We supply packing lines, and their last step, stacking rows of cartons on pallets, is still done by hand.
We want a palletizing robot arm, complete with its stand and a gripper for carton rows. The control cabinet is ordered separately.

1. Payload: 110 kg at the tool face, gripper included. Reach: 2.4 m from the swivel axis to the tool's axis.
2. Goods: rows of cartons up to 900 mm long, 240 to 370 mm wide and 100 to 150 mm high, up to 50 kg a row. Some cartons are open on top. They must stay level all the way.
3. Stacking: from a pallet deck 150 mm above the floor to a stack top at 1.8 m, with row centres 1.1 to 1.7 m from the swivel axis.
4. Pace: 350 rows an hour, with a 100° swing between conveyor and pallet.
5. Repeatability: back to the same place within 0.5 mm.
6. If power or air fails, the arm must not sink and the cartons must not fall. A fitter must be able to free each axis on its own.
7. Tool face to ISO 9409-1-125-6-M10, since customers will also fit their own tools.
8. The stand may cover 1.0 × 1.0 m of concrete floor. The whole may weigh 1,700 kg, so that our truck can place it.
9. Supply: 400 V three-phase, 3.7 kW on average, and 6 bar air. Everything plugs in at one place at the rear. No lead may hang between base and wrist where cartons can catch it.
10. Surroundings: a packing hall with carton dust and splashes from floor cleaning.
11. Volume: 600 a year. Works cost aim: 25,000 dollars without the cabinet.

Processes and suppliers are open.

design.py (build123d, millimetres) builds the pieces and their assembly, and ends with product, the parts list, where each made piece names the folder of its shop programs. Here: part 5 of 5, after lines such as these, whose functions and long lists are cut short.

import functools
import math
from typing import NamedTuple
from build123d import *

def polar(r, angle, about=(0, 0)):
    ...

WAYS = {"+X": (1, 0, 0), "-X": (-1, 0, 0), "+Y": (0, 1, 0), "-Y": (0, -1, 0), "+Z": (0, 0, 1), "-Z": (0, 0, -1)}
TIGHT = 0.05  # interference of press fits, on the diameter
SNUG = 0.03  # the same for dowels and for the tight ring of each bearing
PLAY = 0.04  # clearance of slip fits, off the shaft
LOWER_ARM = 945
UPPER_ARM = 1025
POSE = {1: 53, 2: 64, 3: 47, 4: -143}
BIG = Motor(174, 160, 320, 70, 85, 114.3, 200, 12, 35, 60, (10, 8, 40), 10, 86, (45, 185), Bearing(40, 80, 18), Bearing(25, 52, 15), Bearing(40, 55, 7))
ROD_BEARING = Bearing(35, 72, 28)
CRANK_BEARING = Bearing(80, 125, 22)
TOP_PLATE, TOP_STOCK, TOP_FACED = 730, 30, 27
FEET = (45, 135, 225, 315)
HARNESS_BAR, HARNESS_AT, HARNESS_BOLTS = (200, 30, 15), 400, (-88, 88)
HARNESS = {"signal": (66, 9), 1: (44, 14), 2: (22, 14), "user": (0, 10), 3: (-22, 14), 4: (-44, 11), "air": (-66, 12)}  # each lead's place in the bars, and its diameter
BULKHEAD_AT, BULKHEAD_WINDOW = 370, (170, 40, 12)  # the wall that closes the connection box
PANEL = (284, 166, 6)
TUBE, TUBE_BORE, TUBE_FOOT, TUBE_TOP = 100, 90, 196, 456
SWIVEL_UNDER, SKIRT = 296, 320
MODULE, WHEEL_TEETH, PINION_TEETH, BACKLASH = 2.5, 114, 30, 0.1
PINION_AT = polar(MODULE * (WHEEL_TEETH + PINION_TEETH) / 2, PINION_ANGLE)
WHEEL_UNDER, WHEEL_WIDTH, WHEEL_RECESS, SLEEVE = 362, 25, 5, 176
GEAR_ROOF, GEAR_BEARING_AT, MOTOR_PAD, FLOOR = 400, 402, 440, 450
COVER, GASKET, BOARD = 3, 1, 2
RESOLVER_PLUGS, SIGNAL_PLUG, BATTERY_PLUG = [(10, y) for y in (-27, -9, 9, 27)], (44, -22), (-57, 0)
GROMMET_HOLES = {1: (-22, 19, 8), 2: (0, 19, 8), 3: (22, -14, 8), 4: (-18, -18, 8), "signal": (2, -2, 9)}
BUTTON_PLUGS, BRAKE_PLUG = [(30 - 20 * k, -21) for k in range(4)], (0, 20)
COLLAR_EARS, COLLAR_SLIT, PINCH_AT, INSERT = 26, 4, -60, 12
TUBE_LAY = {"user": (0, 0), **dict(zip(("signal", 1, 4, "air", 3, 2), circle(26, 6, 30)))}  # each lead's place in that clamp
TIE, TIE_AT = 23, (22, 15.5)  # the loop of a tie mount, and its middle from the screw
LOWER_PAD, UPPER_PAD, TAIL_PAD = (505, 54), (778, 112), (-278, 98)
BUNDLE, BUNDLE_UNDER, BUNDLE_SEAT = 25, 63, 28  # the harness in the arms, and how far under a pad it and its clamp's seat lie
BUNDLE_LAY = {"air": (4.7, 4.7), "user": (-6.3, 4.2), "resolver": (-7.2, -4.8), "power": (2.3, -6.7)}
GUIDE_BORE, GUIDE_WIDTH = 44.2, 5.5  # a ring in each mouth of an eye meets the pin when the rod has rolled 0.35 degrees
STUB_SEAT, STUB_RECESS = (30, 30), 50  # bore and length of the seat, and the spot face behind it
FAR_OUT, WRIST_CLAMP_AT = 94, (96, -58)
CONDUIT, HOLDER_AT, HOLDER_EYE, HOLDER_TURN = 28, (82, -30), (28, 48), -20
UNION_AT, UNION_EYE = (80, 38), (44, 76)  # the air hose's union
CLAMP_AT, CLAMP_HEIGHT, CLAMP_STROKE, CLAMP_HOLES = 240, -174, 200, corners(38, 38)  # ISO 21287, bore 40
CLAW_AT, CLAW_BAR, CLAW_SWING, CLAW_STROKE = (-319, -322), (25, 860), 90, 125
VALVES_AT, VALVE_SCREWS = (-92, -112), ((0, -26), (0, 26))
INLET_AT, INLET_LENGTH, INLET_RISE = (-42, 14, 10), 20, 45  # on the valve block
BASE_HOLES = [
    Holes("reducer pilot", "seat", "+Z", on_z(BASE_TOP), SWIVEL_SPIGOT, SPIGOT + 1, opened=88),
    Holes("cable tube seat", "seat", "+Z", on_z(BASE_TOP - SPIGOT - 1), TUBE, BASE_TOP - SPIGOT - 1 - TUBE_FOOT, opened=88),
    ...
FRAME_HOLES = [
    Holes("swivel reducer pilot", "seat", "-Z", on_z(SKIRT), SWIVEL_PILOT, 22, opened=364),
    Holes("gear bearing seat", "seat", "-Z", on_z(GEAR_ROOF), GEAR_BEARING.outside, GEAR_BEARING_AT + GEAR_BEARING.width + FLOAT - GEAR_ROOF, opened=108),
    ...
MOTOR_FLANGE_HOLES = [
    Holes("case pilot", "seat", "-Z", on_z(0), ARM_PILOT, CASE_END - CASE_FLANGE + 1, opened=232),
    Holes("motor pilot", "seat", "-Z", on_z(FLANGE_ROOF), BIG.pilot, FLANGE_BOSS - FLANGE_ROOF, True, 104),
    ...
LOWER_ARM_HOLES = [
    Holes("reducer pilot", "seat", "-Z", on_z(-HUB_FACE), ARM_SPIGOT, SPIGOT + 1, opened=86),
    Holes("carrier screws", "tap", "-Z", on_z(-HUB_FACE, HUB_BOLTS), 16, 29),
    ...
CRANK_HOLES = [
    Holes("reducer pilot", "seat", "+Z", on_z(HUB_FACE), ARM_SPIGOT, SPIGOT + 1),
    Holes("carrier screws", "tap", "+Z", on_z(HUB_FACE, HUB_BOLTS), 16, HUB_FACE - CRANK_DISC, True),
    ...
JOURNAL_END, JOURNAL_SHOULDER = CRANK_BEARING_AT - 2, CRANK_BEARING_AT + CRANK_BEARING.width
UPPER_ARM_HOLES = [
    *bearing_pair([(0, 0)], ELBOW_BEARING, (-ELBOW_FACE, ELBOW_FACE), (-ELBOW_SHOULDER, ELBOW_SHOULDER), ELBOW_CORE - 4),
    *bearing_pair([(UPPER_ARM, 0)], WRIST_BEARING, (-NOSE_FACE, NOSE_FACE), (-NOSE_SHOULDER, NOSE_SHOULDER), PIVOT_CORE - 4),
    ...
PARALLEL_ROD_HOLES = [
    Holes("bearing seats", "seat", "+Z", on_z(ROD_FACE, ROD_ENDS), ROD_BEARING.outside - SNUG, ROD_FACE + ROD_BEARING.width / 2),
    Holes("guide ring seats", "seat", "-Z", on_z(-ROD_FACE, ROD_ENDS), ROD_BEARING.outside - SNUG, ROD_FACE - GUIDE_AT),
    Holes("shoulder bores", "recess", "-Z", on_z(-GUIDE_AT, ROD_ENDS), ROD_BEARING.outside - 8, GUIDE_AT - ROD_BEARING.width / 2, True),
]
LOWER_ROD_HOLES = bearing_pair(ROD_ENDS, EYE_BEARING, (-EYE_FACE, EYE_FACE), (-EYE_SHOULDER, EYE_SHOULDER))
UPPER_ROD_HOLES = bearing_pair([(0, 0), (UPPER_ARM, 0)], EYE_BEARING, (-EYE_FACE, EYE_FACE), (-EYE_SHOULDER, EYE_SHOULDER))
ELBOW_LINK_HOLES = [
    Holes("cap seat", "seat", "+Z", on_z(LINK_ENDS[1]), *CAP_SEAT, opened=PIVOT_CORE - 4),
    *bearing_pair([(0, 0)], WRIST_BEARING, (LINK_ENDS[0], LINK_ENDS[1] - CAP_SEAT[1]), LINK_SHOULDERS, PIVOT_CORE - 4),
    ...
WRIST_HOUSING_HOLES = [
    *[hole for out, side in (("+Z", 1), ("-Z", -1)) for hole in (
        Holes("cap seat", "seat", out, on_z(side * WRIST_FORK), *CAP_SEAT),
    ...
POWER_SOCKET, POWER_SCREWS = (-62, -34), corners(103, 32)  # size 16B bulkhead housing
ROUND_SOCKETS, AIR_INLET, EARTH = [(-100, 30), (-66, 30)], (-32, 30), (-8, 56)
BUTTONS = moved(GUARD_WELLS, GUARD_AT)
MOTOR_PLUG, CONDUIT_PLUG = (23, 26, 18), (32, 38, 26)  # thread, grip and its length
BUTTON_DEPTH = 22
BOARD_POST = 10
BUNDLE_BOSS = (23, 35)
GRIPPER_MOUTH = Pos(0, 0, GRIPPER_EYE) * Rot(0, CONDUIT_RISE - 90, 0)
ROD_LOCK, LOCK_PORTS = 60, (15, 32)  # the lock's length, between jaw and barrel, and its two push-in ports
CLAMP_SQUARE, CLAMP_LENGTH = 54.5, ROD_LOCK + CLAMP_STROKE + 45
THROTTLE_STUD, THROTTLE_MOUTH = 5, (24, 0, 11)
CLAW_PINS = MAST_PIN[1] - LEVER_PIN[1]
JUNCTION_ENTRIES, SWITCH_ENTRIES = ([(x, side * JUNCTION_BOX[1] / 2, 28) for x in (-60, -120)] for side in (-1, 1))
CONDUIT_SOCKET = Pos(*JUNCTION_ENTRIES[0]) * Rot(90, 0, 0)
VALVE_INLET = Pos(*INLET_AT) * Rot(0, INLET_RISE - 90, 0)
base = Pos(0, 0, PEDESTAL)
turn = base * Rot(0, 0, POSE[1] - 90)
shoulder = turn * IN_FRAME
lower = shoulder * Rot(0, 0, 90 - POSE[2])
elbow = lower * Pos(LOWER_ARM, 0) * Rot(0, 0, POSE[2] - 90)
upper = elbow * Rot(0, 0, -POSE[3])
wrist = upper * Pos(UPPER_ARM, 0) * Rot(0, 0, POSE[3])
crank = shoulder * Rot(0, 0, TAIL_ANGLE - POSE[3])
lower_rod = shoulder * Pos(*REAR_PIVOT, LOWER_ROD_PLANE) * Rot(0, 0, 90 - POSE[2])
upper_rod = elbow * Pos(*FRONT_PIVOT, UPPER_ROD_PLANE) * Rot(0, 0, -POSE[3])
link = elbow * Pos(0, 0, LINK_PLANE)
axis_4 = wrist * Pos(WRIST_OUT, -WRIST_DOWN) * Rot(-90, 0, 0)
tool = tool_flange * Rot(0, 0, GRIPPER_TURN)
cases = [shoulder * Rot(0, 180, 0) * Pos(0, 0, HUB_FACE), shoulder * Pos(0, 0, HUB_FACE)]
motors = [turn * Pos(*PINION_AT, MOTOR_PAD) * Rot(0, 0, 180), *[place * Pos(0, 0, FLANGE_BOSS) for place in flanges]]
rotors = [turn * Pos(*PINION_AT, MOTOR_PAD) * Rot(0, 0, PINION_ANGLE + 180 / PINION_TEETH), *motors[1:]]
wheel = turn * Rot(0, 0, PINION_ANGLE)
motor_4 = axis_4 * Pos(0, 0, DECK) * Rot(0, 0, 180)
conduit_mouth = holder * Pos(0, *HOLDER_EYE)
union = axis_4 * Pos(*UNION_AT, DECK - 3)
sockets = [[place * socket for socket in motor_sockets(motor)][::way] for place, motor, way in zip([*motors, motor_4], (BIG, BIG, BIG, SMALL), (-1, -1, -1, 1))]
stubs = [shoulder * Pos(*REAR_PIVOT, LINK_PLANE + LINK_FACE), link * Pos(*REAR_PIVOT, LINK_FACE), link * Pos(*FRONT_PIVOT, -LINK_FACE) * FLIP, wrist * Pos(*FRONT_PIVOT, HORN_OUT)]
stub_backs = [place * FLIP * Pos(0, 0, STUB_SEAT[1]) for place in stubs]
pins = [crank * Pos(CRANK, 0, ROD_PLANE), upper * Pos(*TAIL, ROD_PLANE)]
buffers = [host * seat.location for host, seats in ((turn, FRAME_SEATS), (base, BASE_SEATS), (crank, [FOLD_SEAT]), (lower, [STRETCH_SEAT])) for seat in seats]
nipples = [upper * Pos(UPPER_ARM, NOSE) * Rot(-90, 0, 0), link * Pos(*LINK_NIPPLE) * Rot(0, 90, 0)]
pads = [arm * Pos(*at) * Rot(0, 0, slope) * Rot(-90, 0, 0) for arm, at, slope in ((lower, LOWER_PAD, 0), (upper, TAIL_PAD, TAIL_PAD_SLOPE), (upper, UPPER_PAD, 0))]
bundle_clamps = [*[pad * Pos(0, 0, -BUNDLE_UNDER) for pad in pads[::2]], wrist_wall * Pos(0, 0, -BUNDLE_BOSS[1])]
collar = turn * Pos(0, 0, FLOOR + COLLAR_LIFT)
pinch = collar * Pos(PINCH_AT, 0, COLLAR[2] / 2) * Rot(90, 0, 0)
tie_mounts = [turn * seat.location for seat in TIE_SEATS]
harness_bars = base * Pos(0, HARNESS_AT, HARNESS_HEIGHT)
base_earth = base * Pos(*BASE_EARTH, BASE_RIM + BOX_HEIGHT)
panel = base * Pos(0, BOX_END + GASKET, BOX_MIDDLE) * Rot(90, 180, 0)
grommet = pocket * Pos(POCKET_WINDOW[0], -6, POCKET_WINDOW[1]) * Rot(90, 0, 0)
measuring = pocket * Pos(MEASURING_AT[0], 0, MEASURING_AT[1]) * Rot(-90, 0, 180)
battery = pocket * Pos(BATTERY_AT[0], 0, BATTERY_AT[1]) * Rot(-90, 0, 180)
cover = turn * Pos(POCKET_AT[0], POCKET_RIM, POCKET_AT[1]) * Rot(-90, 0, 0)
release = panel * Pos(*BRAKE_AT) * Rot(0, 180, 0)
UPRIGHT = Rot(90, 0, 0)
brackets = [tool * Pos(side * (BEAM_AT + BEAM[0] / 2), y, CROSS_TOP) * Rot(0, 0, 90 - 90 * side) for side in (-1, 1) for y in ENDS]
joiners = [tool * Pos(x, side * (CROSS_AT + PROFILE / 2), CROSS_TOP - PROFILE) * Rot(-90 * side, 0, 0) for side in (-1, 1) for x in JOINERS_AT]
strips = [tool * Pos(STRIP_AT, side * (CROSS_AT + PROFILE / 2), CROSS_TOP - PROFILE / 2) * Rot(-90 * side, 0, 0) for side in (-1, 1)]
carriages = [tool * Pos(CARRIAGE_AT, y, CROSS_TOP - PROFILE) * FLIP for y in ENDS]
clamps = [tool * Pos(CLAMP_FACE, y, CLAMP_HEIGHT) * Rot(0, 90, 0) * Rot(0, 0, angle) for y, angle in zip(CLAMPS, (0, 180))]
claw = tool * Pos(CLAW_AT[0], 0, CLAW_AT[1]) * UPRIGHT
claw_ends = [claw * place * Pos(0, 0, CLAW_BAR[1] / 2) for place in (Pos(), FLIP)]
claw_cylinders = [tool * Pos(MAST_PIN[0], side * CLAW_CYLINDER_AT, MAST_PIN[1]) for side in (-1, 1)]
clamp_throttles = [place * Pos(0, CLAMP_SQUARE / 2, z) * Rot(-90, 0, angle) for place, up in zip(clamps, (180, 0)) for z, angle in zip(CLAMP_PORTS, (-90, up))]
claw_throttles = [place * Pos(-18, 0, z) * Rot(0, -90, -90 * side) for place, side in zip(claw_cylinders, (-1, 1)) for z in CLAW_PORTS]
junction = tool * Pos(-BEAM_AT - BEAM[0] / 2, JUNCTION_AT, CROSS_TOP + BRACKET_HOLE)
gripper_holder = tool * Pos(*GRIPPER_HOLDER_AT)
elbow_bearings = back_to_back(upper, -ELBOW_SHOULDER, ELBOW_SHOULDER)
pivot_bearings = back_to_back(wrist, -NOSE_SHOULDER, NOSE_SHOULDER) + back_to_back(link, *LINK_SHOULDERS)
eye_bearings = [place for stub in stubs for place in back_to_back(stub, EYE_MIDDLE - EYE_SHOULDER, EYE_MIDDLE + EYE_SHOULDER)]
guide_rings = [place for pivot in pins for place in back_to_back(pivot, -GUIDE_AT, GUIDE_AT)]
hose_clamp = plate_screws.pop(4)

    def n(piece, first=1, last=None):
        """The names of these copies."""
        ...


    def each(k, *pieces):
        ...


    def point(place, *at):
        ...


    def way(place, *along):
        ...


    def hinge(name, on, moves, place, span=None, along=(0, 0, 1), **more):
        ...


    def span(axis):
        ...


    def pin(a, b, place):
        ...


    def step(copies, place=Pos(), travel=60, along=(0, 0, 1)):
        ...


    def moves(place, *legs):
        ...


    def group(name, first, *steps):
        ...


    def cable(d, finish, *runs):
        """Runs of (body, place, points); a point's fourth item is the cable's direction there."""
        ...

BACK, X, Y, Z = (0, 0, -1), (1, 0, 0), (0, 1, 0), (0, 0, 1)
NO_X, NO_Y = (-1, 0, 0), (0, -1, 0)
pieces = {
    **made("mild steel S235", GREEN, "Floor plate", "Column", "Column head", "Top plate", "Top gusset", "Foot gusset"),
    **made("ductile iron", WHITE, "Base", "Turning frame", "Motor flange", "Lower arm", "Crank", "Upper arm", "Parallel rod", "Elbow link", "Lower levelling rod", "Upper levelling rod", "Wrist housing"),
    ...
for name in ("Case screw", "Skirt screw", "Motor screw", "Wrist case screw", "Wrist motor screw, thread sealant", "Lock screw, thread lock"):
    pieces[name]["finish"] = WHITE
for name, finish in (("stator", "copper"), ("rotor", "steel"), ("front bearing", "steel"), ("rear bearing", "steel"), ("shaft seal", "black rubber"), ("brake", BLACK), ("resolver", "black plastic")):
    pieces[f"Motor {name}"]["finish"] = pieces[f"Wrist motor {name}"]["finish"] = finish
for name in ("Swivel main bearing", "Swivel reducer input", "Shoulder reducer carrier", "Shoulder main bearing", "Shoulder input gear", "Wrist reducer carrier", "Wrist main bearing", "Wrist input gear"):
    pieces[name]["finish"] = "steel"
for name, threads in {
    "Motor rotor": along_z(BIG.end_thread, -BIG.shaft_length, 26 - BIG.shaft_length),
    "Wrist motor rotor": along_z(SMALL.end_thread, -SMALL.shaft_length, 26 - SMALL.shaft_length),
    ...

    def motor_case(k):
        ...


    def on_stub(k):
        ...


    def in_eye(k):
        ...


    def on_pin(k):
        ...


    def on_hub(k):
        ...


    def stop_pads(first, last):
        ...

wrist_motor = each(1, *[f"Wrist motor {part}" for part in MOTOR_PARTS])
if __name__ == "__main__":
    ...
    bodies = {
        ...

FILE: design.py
        "lower arm": [*each(1, "Lower arm", "Crank bearing outer ring", "Elbow shaft", "Elbow spacer", "Elbow sleeve", "Elbow locknut", "Fork cap", "Cable plate", "Bundle bolt, thread lock", "Bundle clamp"), *on_hub(1), *stop_pads(8, 8),
                      *n("Elbow bearing cone", 1, 2), *n("Pivot bearing cone", 3, 4), "Pivot locknut-2", *n("Cable plate screw, thread lock", 1, 2)],
        "crank": ["Crank-1", "Crank bearing inner ring-1", *on_hub(2), *stop_pads(7, 7), *on_pin(1)],
        "parallel rod": ["Parallel rod-1", *n("Rod bearing outer ring", 1, 2), *n("Circlip", 1, 2), *n("Guide ring", 1, 4)],
        "upper arm": ["Upper arm-1", *n("Elbow bearing cup", 1, 2), *n("Elbow seal", 1, 2), *n("Pivot bearing cup", 1, 2), *n("Pivot seal", 1, 2), *on_pin(2), *n("Cable plate", 2, 3),
                      *n("Cable plate screw, thread lock", 3, 5), "Hose clamp-1", "Hose clamp screw-1", "Grease nipple-1", *each(2, "Bundle bolt, thread lock", "Bundle clamp")],
        "elbow link": ["Elbow link-1", *n("Pivot bearing cup", 3, 4), "Pivot seal-3", "Fork cap-4", "Grease nipple-2", *on_stub(2), *on_stub(3)],
        "lower rod": ["Lower levelling rod-1", *in_eye(1), *in_eye(2)],
        "upper rod": ["Upper levelling rod-1", *in_eye(3), *in_eye(4)],
        "wrist": [*each(1, "Wrist housing", "Wrist shaft", "Wrist spacer", "Wrist sleeve", "Pivot locknut", "Wrist reducer case", "Wrist O-ring", "Wrist motor O-ring"), *n("Fork cap", 2, 3), *n("Pivot bearing cone", 1, 2),
                  *n("Wrist main bearing", 1, 2), *n("Wrist case screw", 1, 16), *wrist_motor, *n("Wrist motor screw, thread sealant", 1, 4), "Oil plug-4", "Conduit holder-1", "Air union-1", *n("Holder screw", 1, 2),
                  *each(4, "Motor plug", "Resolver plug"), *on_stub(4), "Bundle clamp-3", "Bundle stud, thread lock-1"],
        "rotor 4": [*each(1, "Wrist motor rotor", "Wrist motor key", "Wrist input gear"), "Wrist gear screw, thread lock-1"],
        "tool": [*each(1, "Tool flange", "Wrist reducer carrier", "Wrist drain plug", "Tool dowel", "Adapter plate", "Centring ring", "Fixed jaw", "Junction box", "Valve block", "Flange dowel", "Conduit plug"), *n("Jaw pad", 1, 2), *n("Tool flange screw", 1, 6),
                 "Gripper holder-1", *n("Holder screw", 3, 4),
                 *n("Adapter screw", 1, 6), *n("Beam nut", 1, 12), *n("Slot bar", 1, 12), *n("Joining screw, thread lock", 1, 30), *n("Rail screw", 1, 14), *n("Jaw screw", 1, 6), *n("Cylinder screw, thread lock", 1, 8),
                 *[copy for k in (1, 2, 3, 4) for copy in each(k, "Beam bolt", "Beam washer", "Fixed jaw rib", "Corner bracket", "Bracket screw", "Joining plate", "Long spacer", "Beam plug", "Throttle valve")],
                 *n("Bracket bolt", 1, 8), *n("Short spacer", 1, 10), *n("Slot nut", 1, 14), *n("Top strip screw, thread lock", 1, 10),
                 *[copy for k in (1, 2) for copy in each(k, "Beam", "Cross profile", "Short profile", "End strip", "Top strip", "Rail", "Rail slot bar", "Clamp cylinder", "Junction screw", "Valve screw")]],
        "jaw": ["Moving jaw-1", *n("Jaw pad", 3, 4), *n("Cylinder mast", 1, 4), *n("Jaw rib", 1, 2), *n("Carriage rib", 1, 2), *n("Carriage screw, thread lock", 1, 8),
                *[copy for k in (1, 2) for copy in each(k, "Carriage", "Clamp piston", "Push rod", "Push rod screw, thread lock", "Claw lug", "Claw bush", "Mast pivot screw, thread lock", "Mast washer", "Mast nut")]],
        "claw": ["Claw bar-1", *n("Claw tine", 1, 8), *n("Claw lever", 1, 2), *n("Claw pivot screw, thread lock", 1, 2), *n("Lever pivot screw, thread lock", 1, 2)],

        **{f"claw cylinder {k}": [f"Claw cylinder-{k}", *n("Throttle valve", 2 * k + 3, 2 * k + 4)] for k in (1, 2)},
        **{f"claw piston {k}": [f"Claw piston-{k}"] for k in (1, 2)},
    }

    EYE_RODS = n("Lower levelling rod") * 2 + n("Upper levelling rod") * 2
    STUB_HOSTS = ["Turning frame-1", "Elbow link-1", "Elbow link-1", "Wrist housing-1"]
    # Seals and the beams' ribbed plugs are sold oversize and drawn at their nominal size
    pressed = [("Top plate-1", n("Foot dowel", 1, 2)), ("Base-1", each(1, "Cable tube", "Box grommet")), ("Turning frame-1", each(1, "Tube seal", "Pocket grommet")), ("Centre gear-1", n("Gear bearing inner ring")),
               *[(f"Shoulder reducer carrier-{k}", n("Hub dowel", k)) for k in (1, 2)],
               ("Lower arm-1", each(1, "Elbow shaft", "Fork cap")), ("Crank-1", n("Crank bearing inner ring")), ("Parallel rod-1", n("Rod bearing outer ring", 1, 2) + n("Guide ring", 1, 4)),
               ("Upper arm-1", [copy for k in (1, 2) for copy in each(k, "Elbow bearing cup", "Elbow seal", "Pivot bearing cup", "Pivot seal")]),
               ("Elbow link-1", [*n("Pivot bearing cup", 3, 4), "Pivot seal-3", "Fork cap-4"]), ("Wrist housing-1", ["Wrist shaft-1", *n("Fork cap", 2, 3)]), ("Tool flange-1", n("Flange dowel")),
               *[(STUB_HOSTS[k], n("Stub shaft", k + 1)) for k in range(4)], *[(EYE_RODS[k], in_eye(k + 1)) for k in range(4)],
               ("Adapter plate-1", each(1, "Centring ring", "Tool dowel")), ("Claw lug-1", n("Claw bush")), ("Claw lug-2", n("Claw bush", 2)),
               ("Wrist reducer case-1", n("Wrist O-ring")),  # stretched into its groove
               *[(f"Beam-{k}", n("Beam plug", k) + n("Beam plug", k + 2)) for k in (1, 2)]]
    # MAG fillet welds on steel, TIG on aluminium. The column's butt seam is bevelled by hand, welded last and ground flush; its groove isn't drawn
    welded = [("Column-1", ["Floor plate-1", "Column head-1", *n("Foot gusset", 1, 4)]), ("Column head-1", ["Top plate-1", *n("Top gusset", 1, 4)]),
              ("Top plate-1", n("Top gusset", 1, 4)), ("Floor plate-1", n("Foot gusset", 1, 4)),
              ("Fixed jaw-1", n("Fixed jaw rib", 1, 4)), ("Moving jaw-1", [*n("Jaw rib", 1, 2), *n("Carriage rib", 1, 2), *n("Claw lug", 1, 2), *n("Cylinder mast", 1, 4)]), ("Claw bar-1", [*n("Claw tine", 1, 8), *n("Claw lever", 1, 2)])]
    glued = [("Fixed jaw-1", n("Jaw pad", 1, 2)), ("Moving jaw-1", n("Jaw pad", 3, 4))]
    pinched = [("Harness collar-1", n("Collar insert"))]
    joins = [[copy, host, how] for how, pairs in (("press", pressed), ("weld", welded), ("glue", glued), ("clamp", pinched)) for host, copies in pairs for copy in copies]

    # Axes 2 and 3 and the passive pivots count clockwise, seen from the levelling rods' side.
    # The controller keeps axes 2 and 3 off the two buffers between them, and the gripper clear of base and frame
    joints = [
        hinge("axis 1", "base", "frame", base * Pos(0, 0, SKIRT), span(1)),
        hinge("axis 2", "frame", "lower arm", shoulder, span(2), BACK, after={"axis 3": 22 - POSE[3]}),
        hinge("axis 3", "frame", "crank", shoulder, span(3), BACK, after={"axis 2": 50 - POSE[2]}),
        # The passive pivots have no range of their own and swing only as far as their parallelograms take them
        hinge("elbow", "lower arm", "upper arm", elbow, along=BACK),
        hinge("crank pin", "crank", "parallel rod", pins[0], along=BACK),
        hinge("link pivot", "lower arm", "elbow link", link, along=BACK),
        hinge("frame stub", "frame", "lower rod", lower_rod, along=BACK),
        hinge("link stub", "elbow link", "upper rod", upper_rod, along=BACK),
        hinge("wrist pivot", "upper arm", "wrist", wrist, along=BACK),
        hinge("axis 4", "wrist", "tool", tool, span(4)),  # conduit and air tube are unwound in the middle of this range, and wind under one turn to either end
        hinge("centre gear", "frame", "centre gear", wheel * Pos(0, 0, WHEEL_UNDER)),
        *[hinge(f"rotor {k}", "frame", f"rotor {k}", place) for k, place in enumerate(motors, 1)],
        hinge("rotor 4", "wrist", "rotor 4", motor_4),
        {"name": "clamp", "type": "slide", "on": "tool", "moves": "jaw", "at": point(carriages[0]), "axis": way(tool, *X), "range": [0, CLAMP_STROKE]},
        hinge("claw", "jaw", "claw", claw, (0, CLAW_SWING)),
        *[joint for k, place in enumerate(claw_cylinders, 1) for joint in (
            hinge(f"cylinder pivot {k}", "jaw", f"claw cylinder {k}", place * UPRIGHT),
            {"name": f"claw stroke {k}", "type": "slide", "on": f"claw cylinder {k}", "moves": f"claw piston {k}", "at": point(place), "axis": way(place, *BACK), "range": [0, CLAW_STROKE]})],
    ]
    loops = [pin("parallel rod", "upper arm", pins[1]), pin("lower rod", "elbow link", lower_rod * Pos(LOWER_ARM, 0)), pin("upper rod", "wrist", upper_rod * Pos(UPPER_ARM, 0)),
             *[pin(f"claw piston {k}", "claw", place * Pos(0, 0, -CLAW_PINS) * UPRIGHT) for k, place in enumerate(claw_cylinders, 1)]]

    def from_panel(at, depth, lead):
        """From the back of the connector plate, through the harness bars and up the cable tube, in which it twists, to the frame's collar."""
        x, y, _ = point(turn, *TUBE_LAY[lead])
        return [("base", panel, [(*at, -depth, BACK), (*at, -40, BACK)]), ("base", harness_bars, [(HARNESS[lead][0], y, 0, NO_Y) for y in (12, BULKHEAD_AT - HARNESS_AT - 12)]),
                ("base", base, [(x, 100, 100 + y, NO_Y), (x, y, TUBE_FOOT + 4, Z)]), ("frame", collar, [(*TUBE_LAY[lead], z, Z) for z in (-10, INSERT)])]

    def tied(k, resolver=False):
        """Through the tie of this motor's two leads."""
        return "frame", tie_mounts[k - 1], [(0, TIE_AT[0] + (-7 if resolver else 4), TIE_AT[1], X if k == 3 else NO_X)]

    def from_board(plug, lead):
        """From the measuring board through the grommet of its pocket."""
        return [("frame", measuring * Pos(*plug, BOARD_POST + BOARD), [(0, 0, 0, Z), (30, 0, 30, X)]), ("frame", grommet, [(*GROMMET_HOLES[lead][:2], z, Z) for z in (-10, 54)])]

    def to_motor(k, resolver=False):
        return "frame" if k < 4 else "wrist", sockets[k - 1][resolver], [(0, 0, z, BACK) for z in (MOTOR_PLUG[2] + 4, 3)]

    def clamped(pad):
        return [(pad[0] + x, pad[1] - BUNDLE_UNDER, 0, 0, 0) for x in (-14, 14)]

    def through_arms(lead):
        """A place in the bundle that runs between the lower arm's legs, round the inside of the elbow, out of the upper arm's last slot and across the wrist pivot; its bows are the slack."""
        runs = [("frame", shoulder, [(-165, -135, -42, 40, 0), (-70, -58, -36, 38, 0.1)]),
                ("lower arm", lower, [(110, -18, -14, 0, 0.05), (300, -48, -8, 0, 0), *clamped(LOWER_PAD), (650, -58, 28, 0, 0), (775, -12, 0, -6, 0)]),
                ("upper arm", upper, [(40, -96, 0, 8, 0), (144, 0, 0, 68, 0), (290, 135, 28, 0, 0), (560, 50, -22, -4, 0), *clamped(UPPER_PAD), (878, 33, -48, -6, -1.2), (945, 14, -132, -16, -0.75)]),
                ("wrist", wrist, [(8, -22, -162, -38, 0.15), *[(WRIST_CLAMP_AT[0] + x, WRIST_CLAMP_AT[1], -FAR_OUT - BUNDLE_BOSS[1], 0, 0) for x in (-12, 12)]])]
        u, v = BUNDLE_LAY[lead]
        return [(body, place, [(*polar(u, angle + 90, (x, y)), z + v, (*polar(1, angle), rise)) for x, y, z, angle, rise in rows]) for body, place, rows in runs]

    def power(k):
        return from_panel((POWER_SOCKET[0] - 45 + 18 * k, POWER_SOCKET[1] - 6), 10, k)

    def to_throttle(body, place):
        x, y, z = THROTTLE_MOUTH
        return body, place, [(x + 2, y, z, NO_X), (x - 12, y, z, NO_X)]

    def from_valve(port, side):
        x = VALVES_AT[0] - 22 + 9 * port
        return "tool", tool, [(x, VALVES_AT[1] + 33 * side, 10, (0, side, 0)), (x, 156 * side, 10, (0, side, 0)), (x, 196 * side, -36, BACK)]

    # Rails, all from the controller's cabinet through the connector plate:
    #   400 V three-phase from four servo drives: axes 1 to 3 12 A rated and 36 A peak (4 x 4 mm2), axis 4 4 A and 12 A (4 x 1.5 mm2), by the power socket;
    #   24 V 4 A for the brakes (1 A each, 0.5 A at the wrist): a pair in each motor cable, fed by the brake contactor or, through the brake release board, by a button, for which a battery pack takes the cabinet's place in a power failure;
    #   24 V 0.3 A and RS-485 for the measuring board, by the first signal socket; it excites and reads the four resolvers and thermistors, and goes on counting their turns on its battery;
    #   24 V 1 A for the gripper's valves and end switches, by the second signal socket and the junction box; 6 bar air by the inlet.
    # Earth runs from the power socket to the connector plate's stud and the base's stud, and in each motor cable to its motor, whose bare flange earths frame and wrist.
    # All leads through axis 1 are robot cables for 360 degrees of twist a metre; they twist 165 either way over the 0.7 m between harness bars and collar.
    # The loops across axis 4 wind round the wrist's neck: a heavy-wall PA12 robot conduit, which can turn in its two holders and carries the user cable, and a polyurethane tube 12 x 8.
    # Gasket and grommet close the base's connection box. The plugs on the boards, lugs and cable ties aren't drawn
    # The stop buttons are on the cabinet and the cell's fence (stop category 1): the drives brake and hold until the brakes have closed, and then their contactors open.
    RUBBER, PALE = "black rubber", "#e8e7da plastic"
    cables = [
        cable(14, PALE, *power(1), ("frame", turn, [(6, 62, 564)]), tied(1), ("frame", turn, [(14, 280, 625), (-50, 360, 712)]), to_motor(1)),
        cable(14, PALE, *power(2), ("frame", turn, [(30, 45, 531, Y)]), tied(2), ("frame", turn, [(18, 250, 502, Y), (70, 380, 490), (200, 480, 510)]), to_motor(2)),
        cable(14, PALE, *power(3), ("frame", turn, [(56, -30, 530, X), (205, -26, 496, (1, 0, -0.25))]), tied(3), ("frame", turn, [(276, -165, 479, NO_Y), (284, -240, 480), (284, -345, 476), (278, -468, 520)]), to_motor(3)),
        cable(11, RUBBER, *power(4), *through_arms("power"), ("wrist", wrist, [(200, -12, -166, (0.7, 1, 0))]), to_motor(4)),
        cable(8, PALE, *from_board(RESOLVER_PLUGS[0], 1), ("frame", turn, [(52, 92, 545, (-1, 0, 0.7))]), tied(1, True), ("frame", turn, [(32, 270, 615), (-30, 325, 720)]), to_motor(1, True)),
        cable(8, PALE, *from_board(RESOLVER_PLUGS[1], 2), ("frame", turn, [(62, 80, 496, NO_X), (18, 126, 493, Y)]), tied(2, True), ("frame", turn, [(18, 250, 484, Y), (90, 360, 474), (235, 470, 505)]), to_motor(2, True)),
        cable(8, PALE, *from_board(RESOLVER_PLUGS[2], 3), ("frame", turn, [(200, 20, 462)]), tied(3, True), ("frame", turn, [(260, -160, 476, NO_Y), (262, -230, 476), (258, -330, 468), (250, -460, 512)]), to_motor(3, True)),
        cable(8, RUBBER, *from_board(RESOLVER_PLUGS[3], 4), ("frame", turn, [(90, 76, 476, (-0.2, -1, 0.3)), (56, 34, 548, (-0.2, 0, 1))]), *through_arms("resolver"),
              ("wrist", wrist, [(196, -22, -148, (0.4, 1, 0))]), to_motor(4, True)),
        cable(9, PALE, *from_board(SIGNAL_PLUG, "signal"), ("frame", turn, [(108, 56, 500), (58, 13, 510, NO_X)]),
              *[(body, place, [(*p[:3], tuple(-v for v in p[3])) for p in points[::-1]]) for body, place, points in from_panel(ROUND_SOCKETS[0], 8, "signal")[::-1]]),
        cable(10, RUBBER, *from_panel(ROUND_SOCKETS[1], 8, "user"), *through_arms("user"), ("wrist", axis_4, [(25, 88, 186, X), (71, 34, 171, NO_Y)]), ("wrist", conduit_mouth, [(8, 0, 0, X)])),
        cable(CONDUIT, RUBBER, ("wrist", conduit_mouth, [(-10, 0, 0, X), (10, 0, 0, X)]),
              ("tool", tool, [(100, -146, 144, (-0.1, -1, -0.65)), (54, -368, 16, (-0.25, -1, -0.35)), (-12, -446, -6, (-1, -0.5, 0)), (-126, -448, 20, (-1, 0.55, 0.25)), (-212, -304, 32, (-0.25, 1, 0.15)),
                              (-254, -112, 70, (0, 1, 0.2)), (-195, -6, 68, (1, 0.6, -0.3))]),
              ("tool", gripper_holder * GRIPPER_MOUTH, [(0, 0, z, BACK) for z in (10, -10)])),
        cable(10, RUBBER, ("tool", gripper_holder * GRIPPER_MOUTH, [(0, 0, z, BACK) for z in (0, -10)]),
              ("tool", tool, [(-98, -6, 22, (0.7, -1, -0.2)), (-94, -45, 20, (-0.45, -1, 0)), (-132, -69, 20, NO_X), (-196, -36, 4, (-1, 1, -0.45))]),
              ("tool", junction * CONDUIT_SOCKET, [(0, 0, z, BACK) for z in (CONDUIT_PLUG[2] + 6, 3)])),
        cable(12, "white plastic", *from_panel(AIR_INLET, 2, "air"), *through_arms("air"), ("wrist", union * Pos(0, *UNION_EYE), [(x, 0, 0, X) for x in (-14, 7)])),
        cable(12, "white plastic", ("wrist", union * Pos(0, *UNION_EYE), [(x, 0, 0, X) for x in (13, 34)]),
              ("tool", tool, [(203, -114, 123, (0.1, -1, -0.8)), (180, -240, 36, (-0.6, -1, -0.5)), (48, -350, -2, (-1, -0.2, -0.1)), (-86, -296, 14, (-1, 1, 0.2)), (-200, -132, 48, (0.6, 1, 0.1))]),
              ("tool", tool * Pos(*VALVES_AT) * VALVE_INLET, [(0, 0, z, BACK) for z in (INLET_LENGTH, 0)])),
        *[cable(8, RUBBER, from_valve(3 - k, side), ("tool", tool, [(-20, (200 - 10 * k) * side, -98, X), (ROD_LOCK + 215, (160 - 10 * k) * side, -100, X), *bow]), to_throttle("tool", clamp_throttles[2 * j + k]))
          for j, side in enumerate((-1, 1)) for k, bow in enumerate(([(ROD_LOCK + 252, 180 * side, -138, (0, 0.5 * side, -1)), (ROD_LOCK + 212, 201 * side, CLAMP_HEIGHT, NO_X)], [(ROD_LOCK + 318, 178 * side, -104)]))],
        # The rod locks' air, from ahead of the check valve to the first lock and on to the second, whose spare port is plugged
        cable(4, RUBBER, from_valve(4, -1), ("tool", tool, [(-20, -212, -86, X), (200, -176, -88, X), (240, -176, -134, BACK), (212, -176, CLAMP_HEIGHT, NO_X), (178, -176, CLAMP_HEIGHT, NO_X)]),
              ("tool", clamps[0], [(0, CLAMP_SQUARE / 2, LOCK_PORTS[1], NO_Y)])),
        cable(4, RUBBER, ("tool", clamps[0], [(0, CLAMP_SQUARE / 2, LOCK_PORTS[0], Y)]), ("tool", clamps[1], [(0, CLAMP_SQUARE / 2, LOCK_PORTS[0], NO_Y)])),
        *[cable(8, RUBBER, from_valve(k, side), ("tool", tool, [(-165, (228 + 10 * k) * side, -90, NO_X)]),
              (f"claw cylinder {j + 1}", claw_cylinders[j], bow), to_throttle(f"claw cylinder {j + 1}", claw_throttles[2 * j + k]))
          for j, side in enumerate((-1, 1)) for k, bow in enumerate(([(10, -side * 77, -70, (-1, 0, 0.6))], [(0, -side * 70, -98, NO_X), (-48, -side * 72, -152, BACK)]))],
        cable(6, "grey plastic", ("tool", junction * Pos(*JUNCTION_ENTRIES[1]), [(0, 8, 0, NO_Y), (0, -30, 0, NO_Y)]), ("tool", tool * Pos(*VALVES_AT), [(-128, -4, 4, (1, -0.4, 0.2)), (-36, -9, 35, X)])),
        cable(4, "grey plastic", ("tool", junction * Pos(*SWITCH_ENTRIES[0]), [(0, -8, 0, Y), (0, 10, 0, Y), (40, 50, -70)]), ("tool", clamps[1], [(80, 20, -120, Z), (70, 20, 130, Z), (CLAMP_SQUARE / 2, 20, 180, NO_X)])),
        cable(4, "grey plastic", ("tool", junction * Pos(*SWITCH_ENTRIES[1]), [(0, -8, 0, Y), (0, 10, 0, Y), (-40, 40, -20)]), ("claw cylinder 2", claw_cylinders[1], [(-10, -62, -58), (-34, -22, -74, Y), (-18, 0, -90, X)])),
        cable(4, "red plastic", ("frame", battery, [(17.5, 0, 30, X)]), ("frame", measuring, [(*BATTERY_PLUG, BOARD_POST + BOARD, BACK)])),
        cable(8, "grey plastic", ("base", panel * Pos(*POWER_SOCKET), [(30, 10, -10, BACK), (70, 42, -75)]), ("base", release, [(*BRAKE_PLUG, BOARD_POST + BOARD, BACK)])),
        *[cable(4, "red plastic", ("base", panel * Pos(*at), [(0, 0, PANEL[2] - BUTTON_DEPTH, BACK), (10, 21, -44)]), ("base", release, [(*plug, BOARD_POST + BOARD, BACK)])) for at, plug in zip(BUTTONS, BUTTON_PLUGS)],
        cable(4, "green plastic", ("base", panel, [(POWER_SOCKET[0] + 14, POWER_SOCKET[1] + 10, -10, BACK), (-22, 14, -56), (*EARTH, PANEL[2] - 20, Z)])),
        cable(4, "green plastic", ("base", panel, [(*EARTH, PANEL[2] - 20, BACK)]), ("base", base_earth, [(0, 22, -44, NO_Y), (0, 0, -22, Z)])),
    ]

    def geared_motor(k, gear, *more):
        """A motor gets its key, gear and O-ring on the bench, and is then screwed on."""
        place = rotors[k - 1]
        return [group(f"motor {k}", [*motor_case(k), f"Motor rotor-{k}"], step(f"Motor key-{k}", place, 20, X), *[step(copy, place, 130, BACK) for copy in (gear, *more, f"Shaft end screw, thread lock-{k}", f"Motor O-ring-{k}")]),
                step(f"@motor {k}", place, 560 if k == 1 else 160), step(n("Motor screw", 4 * k - 3, 4 * k), place, 360)]

    def shoulder_drive(k):
        place = cases[k - 1]
        return [group(f"reducer {k}", [*each(k, "Shoulder reducer case", "Shoulder reducer carrier"), *n("Shoulder main bearing", 2 * k - 1, 2 * k)],
                      step(f"Hub dowel-{k}", place, 40, BACK), step(each(k, "Spigot O-ring", "Hub O-ring"), place, 20, BACK)),
                step(f"@reducer {k}", place, 160), step(n("Hub screw, thread sealant", 12 * k - 11, 12 * k), place, 150),
                step(f"Flange O-ring-{k}", place), step(f"Motor flange-{k}", place), step(n("Case screw", 15 * k - 14, 15 * k), place, 120), step(each(k + 1, "Oil plug", "Drain plug"), place),
                *geared_motor(k + 1, f"Shoulder input gear-{k}")]

    def buffered(*numbers):
        return [step(copies, buffers[k - 1], 40) for k in numbers for copies in (f"Buffer-{k}", n("Buffer screw, thread lock", 2 * k - 1, 2 * k))]

    def bearings(kind, places, first):
        return [step(each(k, f"{kind} bearing cup", f"{kind} bearing cone"), place) for k, place in enumerate(places, first)]

    def stub_in(k):
        return [step(f"Stub shaft-{k}", stubs[k - 1]), *[step(copy, stub_backs[k - 1]) for copy in each(k, "Stub washer", "Stub screw, thread lock")]]

    def levelling_rod(name, k):
        return group(name, EYE_RODS[k], *bearings("Eye", eye_bearings[2 * k:2 * k + 4], 2 * k + 1), *[step(f"Eye seal-{j + 1}", eye_bearings[2 * j]) for j in (k, k + 1)])

    order = [
        {"put": ["Floor plate-1"]}, step("Column-1"), step(n("Foot gusset", 1, 4), travel=540),
        group("pedestal head", "Column head-1", step(n("Top gusset", 1, 4), travel=330), step("Top plate-1")), step("@pedestal head"), step(n("Foot dowel", 1, 2)),
        group("swivel reducer", [*each(1, "Swivel reducer carrier", "Swivel reducer case", "Swivel reducer input"), *n("Swivel main bearing", 1, 2)],
              step("Skirt O-ring-1"), step("Centre gear-1"), step(n("Centre gear screw, thread lock", 1, 6), travel=80), step(each(1, "Gear bearing outer ring", "Gear bearing inner ring"))),
        group("foot", "Base-1", step("Cable tube-1", travel=80), step("Drain plug-1", travel=200, along=NO_Y), step("Carrier O-ring-1", travel=240), *buffered(5, 6)),
        group("turntable", "Turning frame-1", *buffered(1, 2, 3, 4),
              *[step(copy, place, 30) for k, place in enumerate(tie_mounts, 1) for copy in each(k, "Tie mount", "Tie mount screw, thread lock")],
              *stub_in(1), step("Stop pin-1", travel=90, along=BACK),
              step("Stop pin screw-1", travel=560), step("@swivel reducer", travel=220, along=BACK), step(n("Skirt screw", 1, 16), travel=130, along=BACK),
              step("@foot", travel=260, along=BACK), step(n("Base screw", 1, 12), travel=290, along=BACK), step("Tube seal-1", travel=520), step("Oil plug-1", travel=60)),
        step("@turntable"), step(n("Collar spacer", 1, 2)), step("Harness collar-1"), step(n("Collar screw, thread lock", 1, 2)),
        *[{"put": n(piece, first + 2 * k, first + 2 * k + 1), "path": [[0, 0, lift], [*polar(400, foot), 0]]}
          for k, foot in enumerate(FEET) for piece, first, lift in (("Foot washer", 1, 20), ("Foot bolt", 1, 125), ("Foot washer", 9, -45), ("Foot nut", 1, -45))],
        *geared_motor(1, "Pinion-1", "Pinion end washer-1"),
        group("crank", "Crank-1", *buffered(7), step(each(1, "Crank bearing outer ring", "Crank bearing inner ring"), lower, 80, BACK)), group("arm and crank", "Lower arm-1", *buffered(8), step("@crank", lower, 170)),
        step("@arm and crank", shoulder, 420, (0.3, 1, 0)), *shoulder_drive(1), *shoulder_drive(2),
        group("upper arm", "Upper arm-1", *bearings("Elbow", elbow_bearings[:1], 1), step("Elbow spacer-1", elbow, 130), *bearings("Elbow", elbow_bearings[1:], 2),
              *bearings("Pivot", pivot_bearings[:1], 1), step("Wrist spacer-1", wrist, 100), *bearings("Pivot", pivot_bearings[1:2], 2),
              *[step(each(k, "Elbow seal", "Pivot seal"), place) for k, place in enumerate(elbow_bearings, 1)]),
        step("@upper arm", lower, 260, X), step("Elbow shaft-1", elbow, 270), *[step(copy, elbow, 90, BACK) for copy in each(1, "Elbow sleeve", "Elbow locknut", "Fork cap")],
        group("parallel rod", "Parallel rod-1", *[step(each(k, "Rod bearing outer ring", "Rod bearing inner ring"), elbow) for k in (1, 2)], step(n("Circlip", 1, 2), elbow, 20),
              *[step(f"Guide ring-{k}", place, 20) for k, place in enumerate(guide_rings, 1)]),
        step("@parallel rod", crank, 160, X), step(n("Rod pin", 1, 2), elbow, 105), step(n("Lock screw, thread lock", 1, 2), elbow, 25),
        step(n("Pin cup", 1, 2), elbow, 50, BACK), step(n("Cup screw, thread lock", 1, 2), elbow, 40, BACK),
        group("motor 4", [*wrist_motor, "Wrist motor rotor-1"], step("Wrist motor key-1", motor_4, 20, X),
              *[step(copy, motor_4, 90, BACK) for copy in ("Wrist input gear-1", "Wrist gear screw, thread lock-1", "Wrist motor O-ring-1")]),
        group("wrist reducer", [*each(1, "Wrist reducer case", "Wrist reducer carrier"), *n("Wrist main bearing", 1, 2)], step("Wrist O-ring-1"), step("Wrist drain plug-1", along=BACK)),
        group("tool flange", "Tool flange-1", step("Flange dowel-1")),
        group("wrist", "Wrist housing-1", *stub_in(4), step("@wrist reducer", along=BACK), step(n("Wrist case screw", 1, 16), along=BACK),
              {"put": ["@motor 4"], "path": [[0, 0, 80], [200 * v for v in way(wrist, *X)]]}, step(n("Wrist motor screw, thread sealant", 1, 4), travel=220), step("Oil plug-4", wrist, 30, X),
              step(each(1, "Conduit holder", "Air union"), wrist, 80, X), step(n("Holder screw", 1, 2), travel=220), step("@tool flange", along=BACK), step(n("Tool flange screw", 1, 6), travel=70, along=BACK)),
        step("@wrist", upper, 300, X), step("Wrist shaft-1", wrist, 250), *[step(copy, wrist, 90, BACK) for copy in ("Wrist sleeve-1", "Pivot locknut-1", "Fork cap-2")], step("Fork cap-3", wrist),
        levelling_rod("upper rod", 2), step("@upper rod", elbow, 80),
        group("elbow link", "Elbow link-1", *stub_in(2), *stub_in(3), *bearings("Pivot", pivot_bearings[2:], 3), step("Pivot seal-3", pivot_bearings[2])),
        step("@elbow link", elbow, 150), step("Pivot locknut-2", elbow), step("Fork cap-4", elbow),
        levelling_rod("lower rod", 0), step("@lower rod", elbow, 80),
        # The caps cover the locknuts, and so come last. A padded screw clamp from cap to stub washer draws each in, without blows.
        *[step(f"{piece}-{k}", place, 25) for k, place in enumerate(stubs, 1) for piece in ("Eye locknut", "Eye cap")],
        *[step(f"Grease nipple-{k}", place, 20) for k, place in enumerate(nipples, 1)],
        *[s for k, place in enumerate(pads, 1) for s in (step(f"Cable plate-{k}", place, 30), step(n("Cable plate screw, thread lock", 2 * k - 1, min(2 * k, 5)), place, 30))],
        # The harness comes ready-made, with its plugs on and its two clamps shut round it, and takes them with it as it is drawn in; a bolt from outside then pulls each against its seat.
        {"put": ["Bundle clamp-1"], "path": moves(lower, (0, -38, 0), (0, 0, 160))}, {"put": ["Bundle clamp-2"], "path": moves(upper, (0, -12, 0), (-628, 50, 0), (0, -170, 0), (130, -60, 0))},
        *[step(f"Bundle bolt, thread lock-{k}", place, 50) for k, place in enumerate(bundle_clamps[:2], 1)],
        *[step(copy, wrist, 30, BACK) for copy in ("Bundle stud, thread lock-1", "Bundle clamp-3")],
        {"put": ["Collar insert-1"], "path": moves(turn, (0, 0, 25), (-200, 0, 0))}, step("Pinch screw, thread lock-1", pinch, 45), step("Pinch nut-1", pinch, 15, BACK),
        *[step(each(k, "Motor plug", "Resolver plug"), pair[0], 40) for k, pair in enumerate(sockets, 1)],
        step("Hose clamp-1", hose_clamp, 30), step("Hose clamp screw-1", hose_clamp, 45),
        *[step(copies, cover, 80) for copies in ("Pocket grommet-1", n("Board post", 5, 8), "Measuring board-1", n("Board screw", 5, 8), "Backup battery-1", n("Small screw", 5, 6), "Cover gasket-1")],
        step("Board cover-1", cover), step(n("Cover screw", 7, 12), cover), {"put": ["Box grommet-1"], "path": [[0, 30, 0], [0, 0, 30], [0, 280, 0]]},
        *[{"put": [bar], "path": [[0, 0, 20], [0, 280, 0]]} for bar in n("Harness bar", 1, 2)], step(n("Harness bolt", 1, 2), travel=90, along=BACK),
        {"put": n("Harness nut", 1, 2), "path": [[0, 0, 20], [0, 280, 0]]}, step("Earth screw-2"), {"put": ["Earth nut-2"], "path": [[0, 0, -40], [0, 120, 0]]},
        group("panel", "Connector plate-1", step([*each(1, "Power socket", "Air inlet", "Earth screw"), *n("Signal socket", 1, 2), *n("Brake release button", 1, 4)], panel), step(n("Small screw", 1, 4), panel),
              step("Button guard-1", panel), step(n("Cover screw", 13, 14), panel),
              *[step(copies, release) for copies in ([*n("Panel nut", 1, 3), *n("Button nut", 1, 4), "Earth nut-1"], n("Board post", 1, 4), "Brake release board-1", n("Board screw", 1, 4))]),
        step("Connector gasket-1", panel), step("@panel", panel), step(n("Cover screw", 1, 6), panel),
        group("claw", "Claw bar-1", *[step(copy, claw, 900) for copy in ("Claw tine-1", "Claw lever-2", *n("Claw tine", 2, 7), "Claw lever-1", "Claw tine-8")]),
        group("moving jaw", "Moving jaw-1", step(n("Jaw rib", 1, 2) + n("Carriage rib", 1, 2), tool, 120, (-1, 0, -0.2)), step(n("Claw lug", 1, 2), tool, 120, NO_X), step(n("Cylinder mast", 1, 4)), step(n("Jaw pad", 3, 4), tool, 30, X),
              *[step(f"Claw bush-{k}", place, 30, BACK) for k, place in enumerate(claw_ends, 1)], step("@claw", tool, 150, (-1, 0, -0.5)),
              *[step(f"Claw pivot screw, thread lock-{k}", place, 100) for k, place in enumerate(claw_ends, 1)]),
        group("fixed jaw", "Fixed jaw-1", step(n("Fixed jaw rib", 1, 4), tool, 140, (1, 0, -0.2)), step(n("Jaw pad", 1, 2), tool, 30, NO_X)),
        group("gripper", "Adapter plate-1", step(each(1, "Centring ring", "Tool dowel")), step(n("Beam", 1, 2), along=BACK),
              step(n("Beam plug", 3, 4), tool, 30, Y), step(n("Beam plug", 1, 2), tool, 30, NO_Y),
              step(n("Beam washer", 1, 4)), step(n("Beam bolt", 1, 4), travel=100), step(n("Long spacer", 1, 4), travel=80, along=BACK), step(n("Beam nut", 1, 4), along=BACK),
              *[step(copies, place, 70, along) for k, place in enumerate(brackets, 1) for copies, along in (
                  (f"Corner bracket-{k}", X), (n("Bracket bolt", 2 * k - 1, 2 * k), X), (n("Short spacer", 2 * k - 1, 2 * k), NO_X), (n("Beam nut", 2 * k + 3, 2 * k + 4), NO_X))],
              step(n("Cross profile", 1, 2), along=BACK), step(n("Slot nut", 1, 14), tool, 640, X), step(n("Bracket screw", 1, 4)),
              step("Top strip-1", tool, 60, NO_Y), step("Top strip-2", tool, 60, Y), step(n("Top strip screw, thread lock", 1, 10)), step(n("Rail slot bar", 1, 2), tool, 420, NO_X),
              *[step(each(k, "Rail", "Carriage"), along=BACK) for k in (1, 2)], step(n("Rail screw") + n("Rail screw", 3, 8) + n("Rail screw", 10, 14), along=BACK),
              {**step(n("Rail screw", 2) + n("Rail screw", 9), along=BACK), "aside": {copy: moves(tool, (80, 0, 0))[0] for copy in n("Carriage", 1, 2)}},
              step(n("Short profile", 1, 2), along=BACK), step(n("Slot bar", 1, 12), tool, 800, X),
              *[step(copies, place) for k, place in enumerate(joiners, 1) for copies in (f"Joining plate-{k}", n("Joining screw, thread lock", 6 * k - 5, 6 * k))],
              *[step(copies, place) for k, place in enumerate(strips, 1) for copies in (f"End strip-{k}", n("Joining screw, thread lock", 22 + 3 * k, 24 + 3 * k))],
              step("Junction box-1", tool, 60, NO_X), step(n("Short spacer", 9, 10), tool, 60, X), step(n("Junction screw", 1, 2), tool, 60, X), step("Valve block-1"), step(n("Valve screw", 1, 2), travel=80),
              step("Gripper holder-1"), step(n("Holder screw", 3, 4), travel=80),
              step("@fixed jaw", along=BACK), step(n("Jaw screw", 1, 6), travel=30, along=BACK), *[step(each(k, "Clamp cylinder", "Clamp piston"), tool, 260, X) for k in (1, 2)],
              step(n("Cylinder screw, thread lock", 1, 8), tool, 40, NO_X), step(n("Push rod", 1, 2), tool, 30, NO_X), step("@moving jaw", travel=130, along=BACK), step(n("Carriage screw, thread lock", 1, 8), travel=30, along=BACK),
              step(n("Push rod screw, thread lock", 1, 2), tool, 100, NO_X), *[step(each(k, "Claw cylinder", "Claw piston"), tool, 80, NO_X) for k in (1, 2)],
              step(n("Mast pivot screw, thread lock", 1, 2), claw, 76), step(n("Mast washer", 1, 2), claw, 20, BACK), step(n("Mast nut", 1, 2), claw, 20, BACK), step(n("Lever pivot screw, thread lock", 1, 2), claw, 35),
              *[step(f"Throttle valve-{k}", place, 20) for k, place in enumerate(clamp_throttles + claw_throttles, 1)]),
        step("@gripper", along=BACK), step(n("Adapter screw", 1, 6), along=BACK), step("Conduit plug-1", junction * CONDUIT_SOCKET, 40),
    ]

    def bored(holes, *names):
        """The bores of these names, held to H7 and in line. The first, and the face round it, are the datums."""
        bores = [(h, Plane(p, z_dir=WAYS[h.out])) for name in names for h in holes if h.name == name for p in h.at]
        features = [{"at": list(mouth.offset(-3).origin), "d": h.d, "size": "H7", "ra": 1.6, **({"position": 0.05} if k else {})} for k, (h, mouth) in enumerate(bores)]
        first, mouth = bores[0]
        return {"general": "ISO 2768-mK", "datums": [list(mouth.from_local_coords(p)) for p in ((first.d / 2 + 3, 0, 0), (first.d / 2, 0, -3))], "features": features}

    def seats(holes, *names):
        """Bores on other axes than the datum's, each to H7 from its own size."""
        return [{"at": list(Plane(p, z_dir=WAYS[h.out]).offset(-3).origin), "d": h.d, "size": "H7", "ra": 1.6} for h in holes if h.name in names for p in h.at]

    tolerances = {
        "Top plate": {"features": [{"at": [TOP_PLATE / 2 - 30, 0, TOP_FACED], "place": 0.1}]},
        "Base": bored(BASE_HOLES, "reducer pilot"),
        "Turning frame": bored(FRAME_HOLES, "swivel reducer pilot", "gear bearing seat", "reducer bore"),
        "Motor flange": bored(MOTOR_FLANGE_HOLES, "case pilot", "motor pilot"),
        "Lower arm": bored(LOWER_ARM_HOLES, "reducer pilot", "carrier dowel", "crank bearing seat"),
        "Crank": bored(CRANK_HOLES, "reducer pilot", "carrier dowel"),
        "Wrist housing": bored(WRIST_HOUSING_HOLES, "reducer pilot", "motor pilot"),
    }
    for name, features in {
        "Turning frame": seats(FRAME_HOLES, "stub seat"),
        "Lower arm": seats(LOWER_ARM_HOLES, "sleeve bore", "shaft bore"),
        "Crank": seats(CRANK_HOLES, "pin bore"),
        "Upper arm": seats(UPPER_ARM_HOLES, "bearing seat", "pin bore"),
        "Parallel rod": seats(PARALLEL_ROD_HOLES, "bearing seats", "guide ring seats"),
        "Elbow link": seats(ELBOW_LINK_HOLES, "bearing seat", "rear stub seat", "front stub seat"),
        "Lower levelling rod": seats(LOWER_ROD_HOLES, "bearing seat"),
        "Upper levelling rod": seats(UPPER_ROD_HOLES, "bearing seat"),
        "Wrist housing": seats(WRIST_HOUSING_HOLES, "shaft bore", "stub seat"),
        "Stub shaft": [{"at": [0, 0, -3], "d": STUB_SEAT[0] + TIGHT, "size": "h6", "ra": 0.8}],
        "Guide ring": [{"at": [0, 0, GUIDE_WIDTH / 2], "d": d, "size": size} for d, size in ((GUIDE_BORE, "H8"), (ROD_BEARING.outside + PLAY, "h7"))],
    }.items():
        tolerances.setdefault(name, {"general": "ISO 2768-mK", "features": []})["features"] += features
    tolerances["Turning frame"]["features"].append({"at": [*PINION_AT, MOTOR_PAD - 3], "d": BIG.pilot, "size": "H7", "position": BACKLASH, "ra": 1.6})
    tolerances["Crank"]["features"].append({"at": [0, 0, JOURNAL_END + 10], "d": CRANK_BEARING.bore + SNUG, "size": [-0.035, 0], "position": 0.05, "ra": 1.6})

    product = {
        "name": "Four-axis palletizing robot arm, 110 kg at 2.4 m, on a pedestal, with a carton clamp gripper",
        "yearly": 600,
        "pieces": pieces,
        "bodies": bodies,
        "joins": joins,
        "joints": joints,
        "loops": loops,
        "stops": [{"joint": "clamp", "at": at, "between": ["Clamp piston-1", "Clamp cylinder-1"]} for at in (0, CLAMP_STROKE)],
        "couples": [
            {"follows": "centre gear", "drive": "axis 1", "ratio": -35.6, "between": ["Swivel reducer input-1", "Swivel reducer case-1"], "unit": True},
            {"follows": "rotor 1", "drive": "centre gear", "ratio": -WHEEL_TEETH / PINION_TEETH, "between": ["Pinion-1", "Centre gear-1"]},
            *[{"follows": f"rotor {k + 1}", "drive": f"axis {k + 1}", "ratio": 171 * facing, "between": each(k, "Shoulder input gear", "Shoulder reducer carrier"), "unit": True} for k, facing in ((1, 1), (2, -1))],
            {"follows": "rotor 4", "drive": "axis 4", "ratio": 57, "between": ["Wrist input gear-1", "Wrist reducer carrier-1"], "unit": True},
        ],
        # Motor torque x ratio x 0.83. The parallel rod takes the upper arm's moment to axis 3, so axis 2 holds only what hangs at the elbow.
        "drives": [
            *[{"joint": f"axis {k}", "by": each(k, "Motor stator", "Motor rotor"), "rated": rated, "peak": peak, "speed": speed, "brake": True}
              for k, rated, peak, speed in ((1, 2900, 7300, 145), (2, 3700, 9300, 110), (3, 3700, 9300, 120))],
            {"joint": "axis 4", "by": ["Wrist motor stator-1", "Wrist motor rotor-1"], "rated": 330, "peak": 990, "speed": 400, "brake": True},
            # The throttles are set to these speeds; the jaw then brings 1.6 J to its two cushions.
            {"joint": "clamp", "by": ["Clamp cylinder-1", "Clamp piston-1"], "rated": 620, "peak": 685, "speed": 400},  # one of two equal cylinders that work together
            {"joint": "claw", "by": ["Claw cylinder-1", "Claw piston-1"], "rated": 30, "peak": 42, "speed": 180},  # one of two equal cylinders that work together
        ],
        "tools": [{"on": "Tool flange-1", "at": point(tool), "payload_kg": 110}],  # of which the gripper takes about half
        "cables": cables,
        "order": order,
        "tolerances": tolerances,
        # It clamps a row of cartons, lifts it and shuts the claw under it. Over the pallet the claw swings out and up; the row is then set down and let go.
        "show": [
            {"move": {"clamp": CLAMP_STROKE}, "seconds": 0.6},
            {"move": {"axis 2": -8, "axis 3": -6}, "seconds": 0.4},
            {"move": {"axis 2": -55, "axis 3": -45, "claw": CLAW_SWING}, "seconds": 1},
            {"move": {"axis 1": 100, "axis 2": -68, "axis 3": -52, "axis 4": 170}, "seconds": 1.3},
            {"move": {"axis 2": -19, "axis 3": 14}, "seconds": 1.1},
            {"move": {"claw": 0}, "seconds": 0.8},
            {"move": {"axis 2": -15, "axis 3": 22}, "seconds": 0.4},
            {"move": {"clamp": 0}, "seconds": 0.6},
            {"move": {"axis 1": 60, "axis 2": -45, "axis 3": -30, "axis 4": 90}, "seconds": 0.9},
            {"move": {"axis 1": 0, "axis 2": 0, "axis 3": 0, "axis 4": 0}, "seconds": 1.1},
        ],
        "stands": False,
        "mounted": ["Floor plate-1"],
        # 925 kg of robot; pedestal and gripper are estimated at 400 and 51 kg.
        "spec": {"grams": 1376000, "volts": 400, "watts": 3700, "mates": [["Tool flange-1", "PCD 125"]]},
    }
